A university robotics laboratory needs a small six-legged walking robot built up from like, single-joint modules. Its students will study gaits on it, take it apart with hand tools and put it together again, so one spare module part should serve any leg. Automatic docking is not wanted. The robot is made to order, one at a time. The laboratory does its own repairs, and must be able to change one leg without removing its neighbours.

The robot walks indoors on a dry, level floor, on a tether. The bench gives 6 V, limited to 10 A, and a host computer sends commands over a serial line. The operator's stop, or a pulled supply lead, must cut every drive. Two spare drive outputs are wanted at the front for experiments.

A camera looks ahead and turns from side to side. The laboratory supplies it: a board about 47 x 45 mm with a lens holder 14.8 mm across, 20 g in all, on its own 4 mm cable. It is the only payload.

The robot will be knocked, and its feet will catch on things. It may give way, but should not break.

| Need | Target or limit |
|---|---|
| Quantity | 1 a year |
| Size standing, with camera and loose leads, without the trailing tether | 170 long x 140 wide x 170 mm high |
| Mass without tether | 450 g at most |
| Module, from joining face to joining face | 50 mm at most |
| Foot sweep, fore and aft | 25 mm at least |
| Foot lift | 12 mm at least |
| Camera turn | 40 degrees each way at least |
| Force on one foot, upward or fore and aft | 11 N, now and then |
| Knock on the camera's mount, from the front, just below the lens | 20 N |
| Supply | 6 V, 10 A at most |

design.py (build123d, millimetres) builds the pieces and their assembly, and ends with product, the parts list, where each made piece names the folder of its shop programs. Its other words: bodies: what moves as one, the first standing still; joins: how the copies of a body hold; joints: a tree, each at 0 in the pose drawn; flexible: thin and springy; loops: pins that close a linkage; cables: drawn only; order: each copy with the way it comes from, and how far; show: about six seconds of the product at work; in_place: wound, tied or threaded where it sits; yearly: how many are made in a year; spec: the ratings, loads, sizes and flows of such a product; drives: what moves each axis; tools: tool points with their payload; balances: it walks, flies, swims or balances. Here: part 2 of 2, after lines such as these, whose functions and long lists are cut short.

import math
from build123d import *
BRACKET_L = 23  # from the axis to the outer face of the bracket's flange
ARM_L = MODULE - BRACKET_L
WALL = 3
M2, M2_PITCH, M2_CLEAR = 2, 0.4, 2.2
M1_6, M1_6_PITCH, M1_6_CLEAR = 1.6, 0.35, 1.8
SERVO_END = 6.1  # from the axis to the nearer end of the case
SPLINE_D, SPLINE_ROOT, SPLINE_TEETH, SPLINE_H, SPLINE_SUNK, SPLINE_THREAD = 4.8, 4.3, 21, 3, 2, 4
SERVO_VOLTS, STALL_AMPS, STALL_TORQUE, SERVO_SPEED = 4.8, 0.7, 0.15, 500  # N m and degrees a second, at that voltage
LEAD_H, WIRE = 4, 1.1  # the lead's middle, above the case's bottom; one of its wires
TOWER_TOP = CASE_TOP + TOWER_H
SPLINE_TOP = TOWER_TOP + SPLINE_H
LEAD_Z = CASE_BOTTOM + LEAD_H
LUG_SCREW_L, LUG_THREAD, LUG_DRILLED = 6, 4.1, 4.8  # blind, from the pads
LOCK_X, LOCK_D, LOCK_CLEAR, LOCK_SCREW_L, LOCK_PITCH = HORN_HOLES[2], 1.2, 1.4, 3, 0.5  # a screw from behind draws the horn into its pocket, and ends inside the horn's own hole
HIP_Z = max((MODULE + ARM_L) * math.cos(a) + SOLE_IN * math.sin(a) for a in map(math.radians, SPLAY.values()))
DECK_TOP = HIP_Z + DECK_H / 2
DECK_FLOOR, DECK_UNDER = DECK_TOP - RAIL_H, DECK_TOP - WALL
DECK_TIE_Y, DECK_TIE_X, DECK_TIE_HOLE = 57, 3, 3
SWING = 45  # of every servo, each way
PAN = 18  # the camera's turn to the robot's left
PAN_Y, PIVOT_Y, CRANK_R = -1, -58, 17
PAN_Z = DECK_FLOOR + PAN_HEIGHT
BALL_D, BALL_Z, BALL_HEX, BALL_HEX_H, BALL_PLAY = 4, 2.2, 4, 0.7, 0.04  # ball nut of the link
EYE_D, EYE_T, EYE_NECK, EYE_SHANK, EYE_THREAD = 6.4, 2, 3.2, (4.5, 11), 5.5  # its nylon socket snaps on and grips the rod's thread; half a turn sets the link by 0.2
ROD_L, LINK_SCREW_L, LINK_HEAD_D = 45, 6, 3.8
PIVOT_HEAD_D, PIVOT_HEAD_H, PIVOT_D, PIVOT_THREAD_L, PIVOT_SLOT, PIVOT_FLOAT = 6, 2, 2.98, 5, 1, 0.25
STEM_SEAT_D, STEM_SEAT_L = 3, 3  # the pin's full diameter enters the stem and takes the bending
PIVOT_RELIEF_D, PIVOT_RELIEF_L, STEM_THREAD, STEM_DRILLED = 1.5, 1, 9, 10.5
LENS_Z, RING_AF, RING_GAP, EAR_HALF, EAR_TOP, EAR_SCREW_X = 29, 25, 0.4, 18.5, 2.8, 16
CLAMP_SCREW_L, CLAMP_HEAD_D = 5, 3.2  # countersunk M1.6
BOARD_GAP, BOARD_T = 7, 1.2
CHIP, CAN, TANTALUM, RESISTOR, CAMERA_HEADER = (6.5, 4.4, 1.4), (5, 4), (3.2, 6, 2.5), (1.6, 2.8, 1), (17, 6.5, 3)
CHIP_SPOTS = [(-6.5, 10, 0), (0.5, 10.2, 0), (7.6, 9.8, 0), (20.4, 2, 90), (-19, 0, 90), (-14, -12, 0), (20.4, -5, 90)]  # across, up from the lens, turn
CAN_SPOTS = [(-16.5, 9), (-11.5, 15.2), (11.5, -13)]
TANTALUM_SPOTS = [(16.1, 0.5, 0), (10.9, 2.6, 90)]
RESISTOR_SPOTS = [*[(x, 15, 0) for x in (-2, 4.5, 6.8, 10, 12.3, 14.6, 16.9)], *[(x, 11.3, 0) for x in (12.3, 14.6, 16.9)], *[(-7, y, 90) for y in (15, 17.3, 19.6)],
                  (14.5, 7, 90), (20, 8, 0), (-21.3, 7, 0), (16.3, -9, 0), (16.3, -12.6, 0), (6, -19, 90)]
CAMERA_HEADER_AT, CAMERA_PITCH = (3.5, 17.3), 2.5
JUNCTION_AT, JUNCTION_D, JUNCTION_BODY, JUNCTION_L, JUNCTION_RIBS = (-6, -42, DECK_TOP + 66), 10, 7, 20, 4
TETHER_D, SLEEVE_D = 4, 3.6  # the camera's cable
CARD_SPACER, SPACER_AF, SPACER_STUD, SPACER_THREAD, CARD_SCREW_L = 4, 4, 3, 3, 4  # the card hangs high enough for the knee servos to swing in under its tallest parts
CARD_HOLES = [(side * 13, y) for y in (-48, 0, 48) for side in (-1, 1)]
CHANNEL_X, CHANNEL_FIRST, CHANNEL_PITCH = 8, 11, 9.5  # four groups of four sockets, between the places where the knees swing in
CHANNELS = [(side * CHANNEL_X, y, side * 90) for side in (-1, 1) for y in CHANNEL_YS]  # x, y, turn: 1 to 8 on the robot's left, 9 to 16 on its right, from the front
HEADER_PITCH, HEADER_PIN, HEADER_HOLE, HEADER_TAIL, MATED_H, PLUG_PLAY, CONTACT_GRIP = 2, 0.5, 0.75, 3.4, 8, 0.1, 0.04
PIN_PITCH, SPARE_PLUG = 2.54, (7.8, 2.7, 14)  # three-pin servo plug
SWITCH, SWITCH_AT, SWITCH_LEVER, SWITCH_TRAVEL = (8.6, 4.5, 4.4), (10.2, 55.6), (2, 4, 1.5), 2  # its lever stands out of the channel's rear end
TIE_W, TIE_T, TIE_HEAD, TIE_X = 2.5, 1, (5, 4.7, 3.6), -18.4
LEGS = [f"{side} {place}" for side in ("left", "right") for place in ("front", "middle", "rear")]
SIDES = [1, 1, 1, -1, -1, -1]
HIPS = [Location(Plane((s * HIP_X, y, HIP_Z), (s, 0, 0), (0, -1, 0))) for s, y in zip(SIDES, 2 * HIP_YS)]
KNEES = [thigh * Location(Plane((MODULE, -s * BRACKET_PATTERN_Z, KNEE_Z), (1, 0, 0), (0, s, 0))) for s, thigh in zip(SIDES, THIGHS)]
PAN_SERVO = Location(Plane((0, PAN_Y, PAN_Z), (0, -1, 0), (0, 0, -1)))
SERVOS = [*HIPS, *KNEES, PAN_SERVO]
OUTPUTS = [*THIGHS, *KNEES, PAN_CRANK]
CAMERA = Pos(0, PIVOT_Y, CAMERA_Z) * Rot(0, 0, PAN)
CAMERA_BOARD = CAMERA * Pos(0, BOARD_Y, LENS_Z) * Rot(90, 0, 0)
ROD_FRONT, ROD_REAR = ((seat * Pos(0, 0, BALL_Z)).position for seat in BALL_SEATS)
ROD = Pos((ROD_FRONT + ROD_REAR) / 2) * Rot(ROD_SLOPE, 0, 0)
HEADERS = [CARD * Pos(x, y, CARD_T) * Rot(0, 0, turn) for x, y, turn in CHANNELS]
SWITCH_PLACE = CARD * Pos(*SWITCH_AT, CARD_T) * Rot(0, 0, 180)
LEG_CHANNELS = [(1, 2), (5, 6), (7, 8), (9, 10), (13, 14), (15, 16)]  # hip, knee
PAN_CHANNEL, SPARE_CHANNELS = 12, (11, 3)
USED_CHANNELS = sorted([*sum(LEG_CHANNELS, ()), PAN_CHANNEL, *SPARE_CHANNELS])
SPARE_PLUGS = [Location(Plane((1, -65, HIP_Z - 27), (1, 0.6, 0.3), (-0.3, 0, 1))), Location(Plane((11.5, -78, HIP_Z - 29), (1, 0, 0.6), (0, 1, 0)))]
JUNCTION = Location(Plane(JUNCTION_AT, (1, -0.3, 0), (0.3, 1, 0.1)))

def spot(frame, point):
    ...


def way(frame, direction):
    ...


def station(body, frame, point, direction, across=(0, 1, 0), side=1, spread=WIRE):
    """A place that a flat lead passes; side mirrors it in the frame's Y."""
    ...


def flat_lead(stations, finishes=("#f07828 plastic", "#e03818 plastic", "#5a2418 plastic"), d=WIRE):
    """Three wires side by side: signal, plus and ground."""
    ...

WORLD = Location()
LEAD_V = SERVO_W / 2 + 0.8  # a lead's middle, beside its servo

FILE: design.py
NEAR_LANE, FAR_LANE = -4.3, -8  # its height in the module: just behind the pads, and next to that
LOOP_X, LOOP_Z = 14.8, HIP_Z - 13.4  # where the loops to the plugs go down inside the walls, and their lowest place


def off_servo(body, frame, side):
    """Out of the servo's end and round onto its side."""
    return [station(body, frame, (SERVO_END - 0.3, 0, LEAD_Z), (1, 0, 0), (0, 1, 0), side),
            station(body, frame, (SERVO_END + 6.5, -4, -11.5), (0, -0.6, 0.8), (0, 0.8, 0.6), side),
            station(body, frame, (SERVO_END - 1, -LEAD_V - 0.6, NEAR_LANE - 1.5), (-1, 0, 0.25), (0.25, 0, 1), side),
            station(body, frame, (-12, -LEAD_V, NEAR_LANE), (-1, 0, 0), (0, 0, 1), side)]


def channel_y(channel):
    return HEADERS[channel - 1].position.Y


def into_plug(channel, slant=0):
    """From the wall's side, down and up again into a plug. slant: how far the lead still runs to the rear for each millimetre inward."""
    plug = HEADERS[channel - 1]
    s, reach = math.copysign(1, plug.position.X), (LOOP_X - CHANNEL_X) / 2
    return [station("deck", WORLD, (s * (CHANNEL_X + reach), channel_y(channel) - slant * reach / 2, LOOP_Z), (-s, slant, 0), (-slant, -s, 0), spread=1.4 * WIRE),
            station("deck", plug, (0, 0, MATED_H - 0.5), (0, 0, -1), (1, 0, 0), spread=HEADER_PITCH)]


def along_wall(s, y, z, toward):
    """Lying flat, just inside a wall, on its way to the rear (1) or the front (-1)."""
    return station("deck", WORLD, (s * 13.5, y, HIP_Z + z), (0, toward, 0), (-toward, 0, 0))


def into_deck(n, z, channel):
    """Through the hip's tie and the notch in the deck's wall to a plug."""
    s, y = SIDES[n], HIPS[n].position.Y - z
    ahead = channel_y(channel) - y
    through = [station("deck", HIPS[n], (x, -LEAD_V, z), (-1, 0, 0), (0, 0, s), s) for x in (TIE_X, -BRACKET_L - 1)]
    if abs(ahead) < CHANNEL_PITCH:
        return [*through, station("deck", WORLD, (s * LOOP_X, y + ahead / 2, LOOP_Z + 3.1), (0, ahead / 10, -1), (0, -s, -s * ahead / 10)), *into_plug(channel, ahead / 10)]
    level = -10.5 if ahead > -2.5 * CHANNEL_PITCH else -7.2  # a rear knee's lead runs under its hip's
    return [*through, along_wall(s, y - 6, level, -1), along_wall(s, channel_y(channel) + 8.5, level, -1), *into_plug(channel, -0.8)]


def turned(stations, side):
    """The servos are alike on both sides, so the order of the wires is not mirrored."""
    return [(body, at, direction, across * side) for body, at, direction, across in stations]


def hip_lead(n):
    return flat_lead(turned(off_servo("deck", HIPS[n], SIDES[n]), SIDES[n]) + into_deck(n, NEAR_LANE, LEG_CHANNELS[n][0]))


def knee_lead(n):
    """Up the servo's rear side and through the knee's tie (the left rear one lies in front, outside it), then in a slack loop to the hip's tie."""
    s, thigh = SIDES[n], f"{LEGS[n]} thigh"
    if LEGS[n] == "left rear":
        rise = off_servo(thigh, KNEES[n], s)[:3] + [station(thigh, KNEES[n], (TIE_X - 3, -LEAD_V - 1, -11), (-1, 0.1, -0.25), (-0.25, 0, 1), s)]
    else:
        rise = off_servo(thigh, KNEES[n], -s) + [station(thigh, KNEES[n], (TIE_X - 2, LEAD_V, NEAR_LANE), (-1, 0, 0), (0, 0, 1), s)]
    loop = [station("deck", HIPS[n], (-5, -19, -20), (0.2, 1, 0), (-1, 0.2, 0.6), s), station("deck", HIPS[n], (-13, -LEAD_V - 0.3, FAR_LANE - 0.2), (-1, 0.1, 0.1), (0, 0, 1), s)]
    return flat_lead(turned(rise + loop, s) + into_deck(n, FAR_LANE, LEG_CHANNELS[n][1]))


pan_lead = flat_lead([
    station("deck", PAN_SERVO, (SERVO_END - 0.3, 0, LEAD_Z), (1, 0, 0)),
    station("deck", WORLD, (-2, -17, PAN_Z - LEAD_Z - 1), (-0.6, -1, -0.2), (-1, 0.6, 0)),
    station("deck", WORLD, (-16, -20, DECK_TOP + 17), (-1, 0.2, -1.2), (0, 1, 0)),
    station("deck", WORLD, (-22.5, -17.5, DECK_TOP), (0, 0, -1), (0, 1, 0)),
    station("deck", WORLD, (-22.5, -17.5, HIP_Z - 6), (0, 0, -1), (0, 1, 0)),
    station("deck", WORLD, (-18.5, -14, LOOP_Z + 1.5), (1, 0.7, -0.7), (-0.6, 1, 0.15)),
    *into_plug(PAN_CHANNEL, 0.4)])

spare_leads = [
    *flat_lead([station("deck", SPARE_PLUGS[0], (0, 0, SPARE_PLUG[2] - 0.5), (0, 0, 1), (1, 0, 0), spread=PIN_PITCH),
                station("deck", WORLD, (-2.5, -65, HIP_Z - 8), (0.3, 0, 1), (0.8, 0.6, -0.2)),
                station("deck", WORLD, (1, -64.8, HIP_Z + 1.5), (0.1, 0, 1), (0.3, 1, 0)),
                station("deck", WORLD, (-4.5, -64.5, HIP_Z + 7), (-1, 0, 0), (0, 1, 0)),
                station("deck", WORLD, (-12, -64.5, HIP_Z + 1), (-0.6, 0, -1), (0, 1, 0)),
                station("deck", WORLD, (-13.8, -58, HIP_Z - 5), (0, 1, -0.2), (-1, 0, 0)),
                along_wall(-1, -48, -4.6, 1), along_wall(-1, channel_y(SPARE_CHANNELS[0]) - 8, -4.6, 1), *into_plug(SPARE_CHANNELS[0], 0.5)]),
    *flat_lead([station("deck", SPARE_PLUGS[1], (0, 0, SPARE_PLUG[2] - 0.5), (0, 0, 1), (-1, 0, 0), spread=PIN_PITCH),
                station("deck", WORLD, (10.5, -59.5, HIP_Z - 22), (0, -0.1, 1), (-1, 0, 0)),
                station("deck", WORLD, (11.5, -64.5, HIP_Z - 3), (-0.1, -0.15, 1), (-1, 0, -0.1)),
                station("deck", WORLD, (12, -60.5, HIP_Z + 2), (0, 1, 0), (-1, 0, 0)),
                along_wall(1, -48, -4.6, 1), along_wall(1, channel_y(SPARE_CHANNELS[1]) - 8, -4.6, 1), *into_plug(SPARE_CHANNELS[1], 0.5)])]

TETHER_Z = DECK_FLOOR + TETHER_D / 2 + 0.2
grey_cable = {"d": TETHER_D, "finish": "#c4c4b0 plastic", "through": [
    ["deck", spot(JUNCTION, (0, 0, 4)), way(JUNCTION, (0, 0, 1))], ["deck", spot(JUNCTION, (0, 0, JUNCTION_L)), way(JUNCTION, (0, 0, 1))],
    ["deck", [0, 2, DECK_TOP + 63], [0, 1, -0.45]], ["deck", [0, 24.5, DECK_TOP + 36], [0, 0.1, -1]], ["deck", [0, 24.6, PAN_Z], [0, 0, -1]],
    ["deck", [0, 37, TETHER_Z], [0, 1, 0]], ["deck", [0, DECK_TIE_Y, TETHER_Z], [0, 1, 0]], ["deck", [1, 88, TETHER_Z - 0.3], [0.12, 1, -0.06]],
    ["deck", [11.5, 135, 60], [0.2, 1, -0.7]], ["deck", [20, 179, 14], [0.2, 0.8, -1]], ["deck", [27, 202, TETHER_D / 2], [0.3, 1, 0]]]}

SLEEVE = [["deck", spot(JUNCTION, (0, 2, 2.5)), way(JUNCTION, (0, 1, -0.6))], ["deck", [-4.5, -45, DECK_TOP + 56], [0.4, -0.2, -1]]]
CAMERA_PINS = (CAMERA_HEADER_AT[0] + 1.5 * CAMERA_PITCH, CAMERA_HEADER_AT[1] - 2.5, -BOARD_T - CAMERA_HEADER[2] / 2)
camera_cables = [
    {"d": SLEEVE_D, "finish": "black rubber", "through": SLEEVE},
    # The loop behind the board pays out as the camera pans
    *flat_lead([*[station(body, WORLD, at, heading, (1, 0, 0)) for body, at, heading in SLEEVE],
                station("camera", CAMERA_BOARD, (6, 17, -9.5), (0.3, -1, 0), (1, 0.3, 0)),
                station("camera", CAMERA_BOARD, (CAMERA_PINS[0], 7, -6), (0, 0, 1), (1, 0, 0), spread=CAMERA_PITCH),
                station("camera", CAMERA_BOARD, CAMERA_PINS, (0, 1, 0), (1, 0, 0), spread=CAMERA_PITCH)], ("#283070 plastic", "#e03818 plastic", "#f07828 plastic"))]


# ---- Product
def copies(name, numbers):
    return [f"{name}-{n}" for n in numbers]


def pair(name, m):
    return copies(name, (2 * m - 1, 2 * m))


def driven(m):
    """What turns with the output of servo m."""
    return [f"{name}-{m}" for name in ("Servo output", "Horn", "Horn screw", "Lock screw")] + [f"Arm-{m}" if m < 13 else "Pan crank-1"]


def put(names, frame, direction, travel):
    return {"put": names, "from": way(frame, direction), "travel": travel}


def servo_case(m):
    return [f"Servo case-{m}", *copies("Case screw", range(4 * m - 3, 4 * m + 1))]


def servo_steps(m):
    frame = SERVOS[m - 1]
    return {"group": f"servo {m}", "steps": [{"put": [f"Servo bracket-{m}" if m < 13 else "Pan bracket-1"]}, put([*servo_case(m), f"Servo output-{m}"], frame, (0, 0, -1), 25), put(pair("Lug screw", m), frame, (0, 0, -1), 25)]}


def ball_steps(n):
    return [put([f"Link ball-{n}"], WORLD, UP, 6), put([f"Link screw-{n}"], WORLD, DOWN, 15)]


def arm_steps(m):
    frame = OUTPUTS[m - 1]
    fitted = [put(pair("Dowel", m + 6), frame, (1, 0, 0), 10)] if m < 7 else ball_steps(2) if m == 13 else []
    return {"group": f"arm {m}", "steps": [{"put": driven(m)[-1:]}, *fitted, put([f"Horn-{m}"], frame, (0, 0, 1), 15), put([f"Lock screw-{m}"], frame, (0, 0, -1), 25)]}


def hub_step(m):
    return put([f"Hub-{m}"], SERVOS[m - 1], (0, 0, 1), 10)


def flange_screws(names, frame):
    """They come down behind the servo's spline, and the key reaches them past it."""
    return {"put": names, "path": [list(Vector(way(frame, direction)) * travel) for direction, travel in (((1, 0, 0), 9), ((0, 0, 1), 20))]}


def leg_steps(leg):
    hip, knee, k = HIPS[leg - 1], KNEES[leg - 1], leg + 6
    return [servo_steps(leg), servo_steps(k), arm_steps(leg), arm_steps(k),
            {"group": f"leg {leg}", "steps": [{"put": [f"@arm {leg}"]}, put([f"@servo {k}"], knee, (1, 0, 0), 20), flange_screws(pair("Knee screw", leg), knee), put(pair("Nut", leg), knee, (-1, 0, 0), 5),
                                              hub_step(k), put([f"@arm {k}"], knee, (0, 0, 1), 40), put([f"Horn screw-{k}"], knee, (0, 0, 1), 15)]},
            put([f"@servo {leg}"], hip, (1, 0, 0), 50), flange_screws(pair("Hip screw", leg), hip), hub_step(leg), put([f"@leg {leg}"], hip, (0, 0, 1), 150), put([f"Horn screw-{leg}"], hip, (0, 0, 1), 130)]


CAMERA_UNIT = ["Camera board-1", "Lens-1", "Lens glass-1", "Camera header-1", *[f"Camera {name}-{k + 1}" for name, spots in
               (("chip", CHIP_SPOTS), ("can", CAN_SPOTS), ("capacitor", TANTALUM_SPOTS), ("resistor", RESISTOR_SPOTS)) for k in range(len(spots))]]
CARD_PARTS = [*copies("Servo header", range(1, len(CHANNELS) + 1)), "Supply header-1", "Switch body-1"]
TIES = [*copies("Hip tie", range(1, 7)), *copies("Knee tie", range(1, 7)), "Pan tie-1", "Deck tie-1"]
UP, DOWN = (0, 0, 1), (0, 0, -1)
SERVO = "hobby servo micro 9 g, plastic gears, 0.15 N m, SG90 format, 22.8 x 12.2, 4.8 to 6 V"
BALL_LINK = "ball link M2 for models, 4 mm ball nut and snap-on socket"
SLIDE_SWITCH = "slide switch SPDT, 8.6 x 4.4, 2 mm travel, lever 4, right angle"
BOARD_CAMERA = "colour board camera with M12 lens, composite video, 9 V 0.9 W"
TIE = {"bought": "cable tie 2.5 x 100, nylon, 80 N", "material": "pa66", "finish": "#eeeec8 plastic", "grams": 0.15, "flexible": True}
METAL = {"material": "aluminium 6061-T6", "finish": "aluminium"}
SERVO_DRIVE = {"rated": round(STALL_TORQUE / 3, 2), "peak": STALL_TORQUE, "speed": SERVO_SPEED, "brake": False}


def tapped(start, end):
    return {"male": False, "d": M2, "pitch": M2_PITCH, "from": list(start), "to": list(end)}


def stride(lifted, reach, pan):
    """One tripod is lifted and swung forward by reach while the other pushes back."""
    tripod = [name for k, name in enumerate(LEGS) if k % 2 == lifted]
    return [{"move": {f"{name} hip": 25 for name in tripod}, "seconds": 0.35},
            {"move": {**{f"{name} knee": reach if name in tripod else -reach for name in LEGS}, "pan": pan - PAN}, "seconds": 0.7},
            {"move": {f"{name} hip": 0 for name in tripod}, "seconds": 0.35}]


product = {
    "name": "Hexapod, first generation",
    "yearly": 1,
    "pieces": {
        "Deck": {"folder": "deck", **METAL},
        "Servo bracket": {"folder": "servo_bracket", **METAL},
        "Arm": {"folder": "arm", **METAL},
        "Hub": {"folder": "hub", "material": "acetal (POM)", "finish": "white plastic", "flexible": True},
        "Pan bracket": {"folder": "pan_bracket", **METAL},
        "Pan crank": {"folder": "pan_crank", **METAL},
        "Camera stand": {"folder": "camera_stand", **METAL, "threads": [tapped((0, 0, STEM_SEAT_L), (0, 0, STEM_THREAD))]},
        "Camera cap": {"folder": "camera_cap", **METAL},
        "Pivot pin": {"folder": "pivot_pin", "material": "alloy steel 42CrMo4", "finish": "blackened steel", "threads": [{**tapped((0, 0, PIVOT_RELIEF_L), (0, 0, PIVOT_THREAD_L)), "male": True}]},
        "Servo card": {"folder": "servo_card", "material": "FR4", "finish": "green"},
        "Servo case": {"bought": SERVO, "material": "pa6, glass-filled", "finish": "black plastic", "grams": 8.3},
        "Servo output": {"bought": SERVO, "material": "brass", "finish": "brass", "grams": 0.69, "threads": [tapped((0, 0, SPLINE_TOP), (0, 0, SPLINE_TOP - SPLINE_THREAD))]},
        "Case screw": {"bought": SERVO, "material": "steel", "finish": "zinc steel", "grams": 0.01},
        "Horn": {"bought": "single-arm horn for a 4.8 mm, 21-tooth spline (micro-9g), reach 11.5", "material": "pom", "finish": "white plastic", "grams": 0.2},
        "Horn screw": {"bought": "ISO7045 M2x4", "finish": "stainless steel"},
        "Lock screw": {"bought": "thread-forming screw for plastics 1.2 x 3, pan head, blunt end", "material": "steel", "finish": "zinc steel", "grams": 0.05,
                       "threads": [{"male": True, "d": LOCK_D, "pitch": -LOCK_PITCH, "from": [0, 0, 0], "to": [0, 0, -LOCK_SCREW_L]}]},
        "Link screw": {"bought": "countersunk socket screw M2 x 6, head 3.8, stainless", "material": "stainless steel 304", "finish": "stainless steel", "grams": 0.15,
                       "threads": [{**tapped((0, 0, (M2 - LINK_HEAD_D) / 2), (0, 0, -LINK_SCREW_L)), "male": True}]},
        "Lug screw": {"bought": f"ISO7045 M2x{LUG_SCREW_L}"},
        "Card screw": {"bought": "ISO7045 M2x4"},
        "Clamp screw": {"bought": "countersunk socket screw M1.6 x 5, stainless", "material": "stainless steel 304", "finish": "stainless steel", "grams": 0.1,
                        "threads": [{"male": True, "d": M1_6, "pitch": M1_6_PITCH, "from": [0, 0, (M1_6 - CLAMP_HEAD_D) / 2], "to": [0, 0, -CLAMP_SCREW_L]}]},
        "Hip screw": {"bought": "ISO4762 M2x6", "finish": "blackened steel"},
        "Knee screw": {"bought": "ISO4762 M2x8", "finish": "stainless steel"},
        "Pan screw": {"bought": "ISO10642 M2x6"},
        "Dowel": {"bought": "ISO2338 2x6", "finish": "stainless steel"},
        "Nut": {"bought": "ISO4032 M2"},
        "Card spacer": {"bought": "male-female hexagon standoff M2 x 4 + 3, 4 across flats, brass", "material": "brass", "finish": "brass", "grams": 0.47,
                        "threads": [{**tapped((0, 0, 0), (0, 0, -SPACER_STUD)), "male": True}, tapped((0, 0, CARD_SPACER), (0, 0, CARD_SPACER - SPACER_THREAD))]},
        "Pivot bush": {"bought": "flanged plain bush 3 x 4.5 x 5, flange 7.5, plastic", "material": "filled pa6 with solid lubricant", "finish": "dark grey plastic", "grams": 0.09},
        "Pan rod": {"bought": f"ROD M2x{ROD_L}", "finish": "stainless steel"},
        "Rod eye": {"bought": BALL_LINK, "material": "pa66", "finish": "light grey plastic", "grams": 0.1, "threads": [tapped((0, EYE_SHANK[1], 0), (0, EYE_SHANK[1] - EYE_THREAD, 0))]},
        "Link ball": {"bought": BALL_LINK, "material": "brass", "finish": "nickel", "grams": 0.25, "threads": [tapped((0, 0, 0), (0, 0, BALL_Z + BALL_D / 2 - 0.3))]},
        "Camera board": {"bought": BOARD_CAMERA, "material": "FR4", "finish": "#1c6e34 plastic", "grams": 8},
        "Lens": {"bought": BOARD_CAMERA, "material": "abs", "finish": "black plastic", "grams": 6},
        "Lens glass": {"bought": BOARD_CAMERA, "material": "glass", "finish": "#1c2030 plastic", "grams": 0.2},
        "Camera chip": {"bought": BOARD_CAMERA, "material": "epoxy", "finish": "black plastic", "grams": 0.1},
        "Camera can": {"bought": BOARD_CAMERA, "material": "aluminium", "finish": "aluminium", "grams": 0.2},
        "Camera capacitor": {"bought": BOARD_CAMERA, "material": "epoxy", "finish": "#f08c18 plastic", "grams": 0.15},
        "Camera resistor": {"bought": BOARD_CAMERA, "material": "ceramic", "finish": "tin", "grams": 0.02},
        "Camera header": {"bought": BOARD_CAMERA, "material": "pa66", "finish": "white plastic", "grams": 0.6},
        "Cable junction": {"bought": "moulded cable end with bend guard, for 4 mm cable", "material": "pvc", "finish": "#cfcfc0 plastic", "grams": 1.2},
        "Servo header": {"bought": "shrouded, keyed header JST B3B-PH-K, 2 mm, 2 A", "material": "pa66, brass pins", "finish": "white plastic", "grams": 0.17},
        "Servo plug": {"bought": "keyed plug JST PHR-3, 2 mm, 2 A", "material": "pa66", "finish": "white plastic", "grams": 0.15},
        "Spare plug": {"bought": "servo plug, 3 pins, 2.54 mm, 3 A", "material": "pa66", "finish": "black plastic", "grams": 0.4},
        "Supply header": {"bought": "keyed, latching header Molex Micro-Fit 43045-0600, six pins of 5 A", "material": "lcp, brass pins", "finish": "black plastic", "grams": 1.4},
        "Switch body": {"bought": SLIDE_SWITCH, "material": "zinc steel", "finish": "zinc steel", "grams": 0.4},
        "Switch lever": {"bought": SLIDE_SWITCH, "material": "pom", "finish": "black plastic", "grams": 0.04},
        "Hip tie": TIE, "Knee tie": TIE, "Pan tie": TIE, "Deck tie": TIE,
    },
    "bodies": {
        "deck": ["Deck-1"],
        **{f"{name} thigh": [*driven(leg), f"Servo bracket-{leg + 6}", *servo_case(leg + 6), f"Hub-{leg + 6}", *pair("Lug screw", leg + 6), *pair("Dowel", leg + 6), *pair("Knee screw", leg), *pair("Nut", leg), f"Knee tie-{leg}"] for leg, name in enumerate(LEGS, 1)},
        **{f"{name} shin": driven(leg + 6) for leg, name in enumerate(LEGS, 1)},
        "pan crank": [*driven(13), "Link ball-2", "Link screw-2"],
        "left rod": ["Pan rod-1", *pair("Rod eye", 1)],
        "camera": ["Camera stand-1", "Pivot pin-1", "Link ball-1", "Link screw-1", "Camera cap-1", *pair("Clamp screw", 1), *CAMERA_UNIT],
        "switch lever": ["Switch lever-1"],
    },
    # Every thread in metal is set with medium threadlocker, which no join names
    "joins": [
        ["Pivot bush-1", "Deck-1", "press"],  # it is sold about 0.1 oversize, and the stem on its flange keeps it in
        ["Lens-1", "Camera stand-1", "clamp"], ["Lens-1", "Camera cap-1", "clamp"],
        ["Lens glass-1", "Lens-1", "press"], ["Camera board-1", "Lens-1", "glue"],  # as sold, the lens is threaded into its holder and the holder is screwed or glued to the board
        *[[part, "Camera board-1", "solder"] for part in CAMERA_UNIT[3:]],
        *[[f"Horn-{m}", driven(m)[-1], "press"] for m in range(1, 14)],
        *[[f"Hub-{m}", f"Servo case-{m}", "clamp"] for m in range(1, 14)],
        *[[dowel, "Deck-1" if m < 7 else f"Arm-{m - 6}", "press"] for m in range(1, 13) for dowel in pair("Dowel", m)],
        *[[part, "Servo card-1", "solder"] for part in CARD_PARTS],
        # The plugs hold by their sprung contacts, and by a detent in the shroud too
        *[[f"Servo plug-{n}", f"Servo header-{channel}", "press"] for n, channel in enumerate(USED_CHANNELS, 1)],
        *[[tie, held, "tie"] for tie, held in zip(TIES, [*copies("Servo bracket", range(1, 13)), "Pan bracket-1", "Deck-1"])],
    ],
    "joints": [
        *[{"name": f"{name} hip", "type": "hinge", "on": "deck", "moves": f"{name} thigh", "at": spot(hip, (0, 0, TOWER_TOP)), "axis": way(hip, (0, 0, s)), "range": [-SWING, SWING]} for name, s, hip in zip(LEGS, SIDES, HIPS)],
        *[{"name": f"{name} knee", "type": "hinge", "on": f"{name} thigh", "moves": f"{name} shin", "at": spot(knee, (0, 0, TOWER_TOP)), "axis": way(knee, (0, 0, -s)), "range": [-SWING, SWING]} for name, s, knee in zip(LEGS, SIDES, KNEES)],
        {"name": "pan", "type": "hinge", "on": "deck", "moves": "pan crank", "at": spot(PAN_SERVO, (0, 0, TOWER_TOP)), "axis": UP, "range": [-SWING - PAN, SWING - PAN]},
        {"name": "camera pivot", "type": "hinge", "on": "deck", "moves": "camera", "at": [0, PIVOT_Y, DECK_FLOOR], "axis": UP},
        {"name": "left rod pin", "type": "ball", "on": "pan crank", "moves": "left rod", "at": list(ROD_REAR), "axis": UP},
        {"name": "servo switch", "type": "slide", "on": "deck", "moves": "switch lever", "at": spot(SWITCH_PLACE, (0, 0, SWITCH[2] / 2)), "axis": way(SWITCH_PLACE, (1, 0, 0)), "range": [0, SWITCH_TRAVEL]},
    ],
    "loops": [{"type": "ball", "between": ["left rod", "camera"], "at": list(ROD_FRONT), "axis": UP}],
    "drives": [{"joint": joint, "by": [f"Servo case-{m}", f"Servo output-{m}"], **SERVO_DRIVE} for m, joint in enumerate([*[f"{name} hip" for name in LEGS], *[f"{name} knee" for name in LEGS], "pan"], 1)],
    "tools": [{"on": "Camera stand-1", "at": spot(CAMERA, (0, 0, LENS_Z)), "payload_kg": 0.02}],
    "balances": True,  # it walks; the servos hold its pose only while they are powered
    # Rails, all from the bench, which is left out with its supply lead (4 x 0.75 mm2 and two signal cores); that lead latches into the supply header at the rear
    #   6 V, servos, about 3 A walking and 9.4 A with all stalled, limited to 10 A at the bench: two pins each for plus and minus, the stop transistor (3 milliohms, 0.3 W at 10 A),
    #     a 5 A fuse for each bank of eight channels, and for each channel a resettable fuse that holds 0.75 A and trips from 1.5 A, under the 2 A of its plug and lead.
    #   5 V, 30 mA, logic: a regulator on the card, from 6 V through a resettable fuse of its own.
    #   9 V, 0.1 A, camera: the grey cable holds only this, its return and the screened video core; it runs through the junction and the black sleeve to the camera's header.
    # Stop: the transistor conducts only while a loop is closed through the slide switch at the rear, the header's pin 6 and the operator's stop button (normally closed) to minus.
    #   Either of them, or a pulled lead, cuts all servos; the processor senses that and lets its outputs go. The host's serial line, at 5 V, takes pin 3.
    # Each servo (0.7 A at stall on 4.8 V; under 0.9 on this rail) holds its own driver and potentiometer, and has no brake; its pulses pass 1 kilohm.
    # Left bank, channels 1 to 8: front hip and knee, spare lead, free, middle hip and knee, rear hip and knee.
    # Right bank, channels 9 to 16: front hip and knee, spare lead, pan, middle hip and knee, rear hip and knee.
    "cables": [*[wire for n in range(6) for wire in hip_lead(n) + knee_lead(n)], *pan_lead, *spare_leads, grey_cable, *camera_cables],
    "order": [
        {"put": ["Deck-1"]}, put(["Pivot bush-1"], WORLD, UP, 15), *[put(pair("Dowel", leg), hip, (1, 0, 0), 10) for leg, hip in enumerate(HIPS, 1)],
        put(copies("Card spacer", range(1, len(CARD_HOLES) + 1)), WORLD, DOWN, 25),
        servo_steps(13), arm_steps(13),
        {"group": "pan drive", "steps": [{"put": ["@servo 13"]}, hub_step(13), put(["@arm 13"], WORLD, DOWN, 25), put(["Horn screw-13"], WORLD, DOWN, 15)]},
        put(["@pan drive"], WORLD, UP, 20), put(pair("Pan screw", 1), WORLD, DOWN, 25),
        {"group": "camera", "steps": [{"put": ["Camera stand-1"]}, *ball_steps(1), put(CAMERA_UNIT, WORLD, UP, 40), put(["Camera cap-1"], WORLD, UP, 25), put(pair("Clamp screw", 1), WORLD, UP, 25)]},
        put(["Pivot pin-1"], WORLD, DOWN, 30), put(["@camera"], WORLD, UP, 20),  # the pin stands on its driver and pilots the stem
        {"group": "link", "steps": [{"put": ["Pan rod-1"]}, *[put([eye], ROD, (0, y, 0), 15) for eye, y in zip(pair("Rod eye", 1), (-1, 1))]]},
        {"put": ["@link"], "path": [[0, 0, 4], [30, 0, 0]]},
        {"group": "card", "steps": [{"put": ["Servo card-1"]}, put([*CARD_PARTS, "Switch lever-1"], WORLD, DOWN, 15)]},
        put(["@card"], WORLD, DOWN, 25), put(copies("Card screw", range(1, len(CARD_HOLES) + 1)), WORLD, DOWN, 25),
        *[step for leg in (3, 6, 2, 5, 1, 4) for step in leg_steps(leg)],
        put(copies("Servo plug", range(1, len(USED_CHANNELS) + 1)), WORLD, DOWN, 20),
        put(pair("Spare plug", 1), WORLD, (0, -1, 0), 30), put(["Cable junction-1"], WORLD, UP, 20),
        {"put": TIES, "in_place": "tied"},
    ],
    "show": [*stride(0, 35, -SWING + 10), *stride(1, 35, 0), *stride(0, 35, SWING - 5), *stride(1, 35, PAN), {"move": {f"{name} knee": 0 for name in LEGS}, "seconds": 0.4}],
    "spec": {"grams": 360, "volts": 6,
             "loads": [{"on": "Camera stand-1", "newtons": 20, "way": way(CAMERA, (0, 1, 0)), "at": spot(CAMERA, (0, 0, LENS_Z - RING_AF / 2 + 2))},  # a knock
                       {"on": "Arm-8", "newtons": 11, "way": UP},  # three times the robot's weight on one foot
                       {"on": "Arm-8", "newtons": 11, "way": (0, 1, 0), "at": spot(KNEES[1], (ARM_L - WALL / 2, 0, 0))}]},  # the same on a foot that snags
}
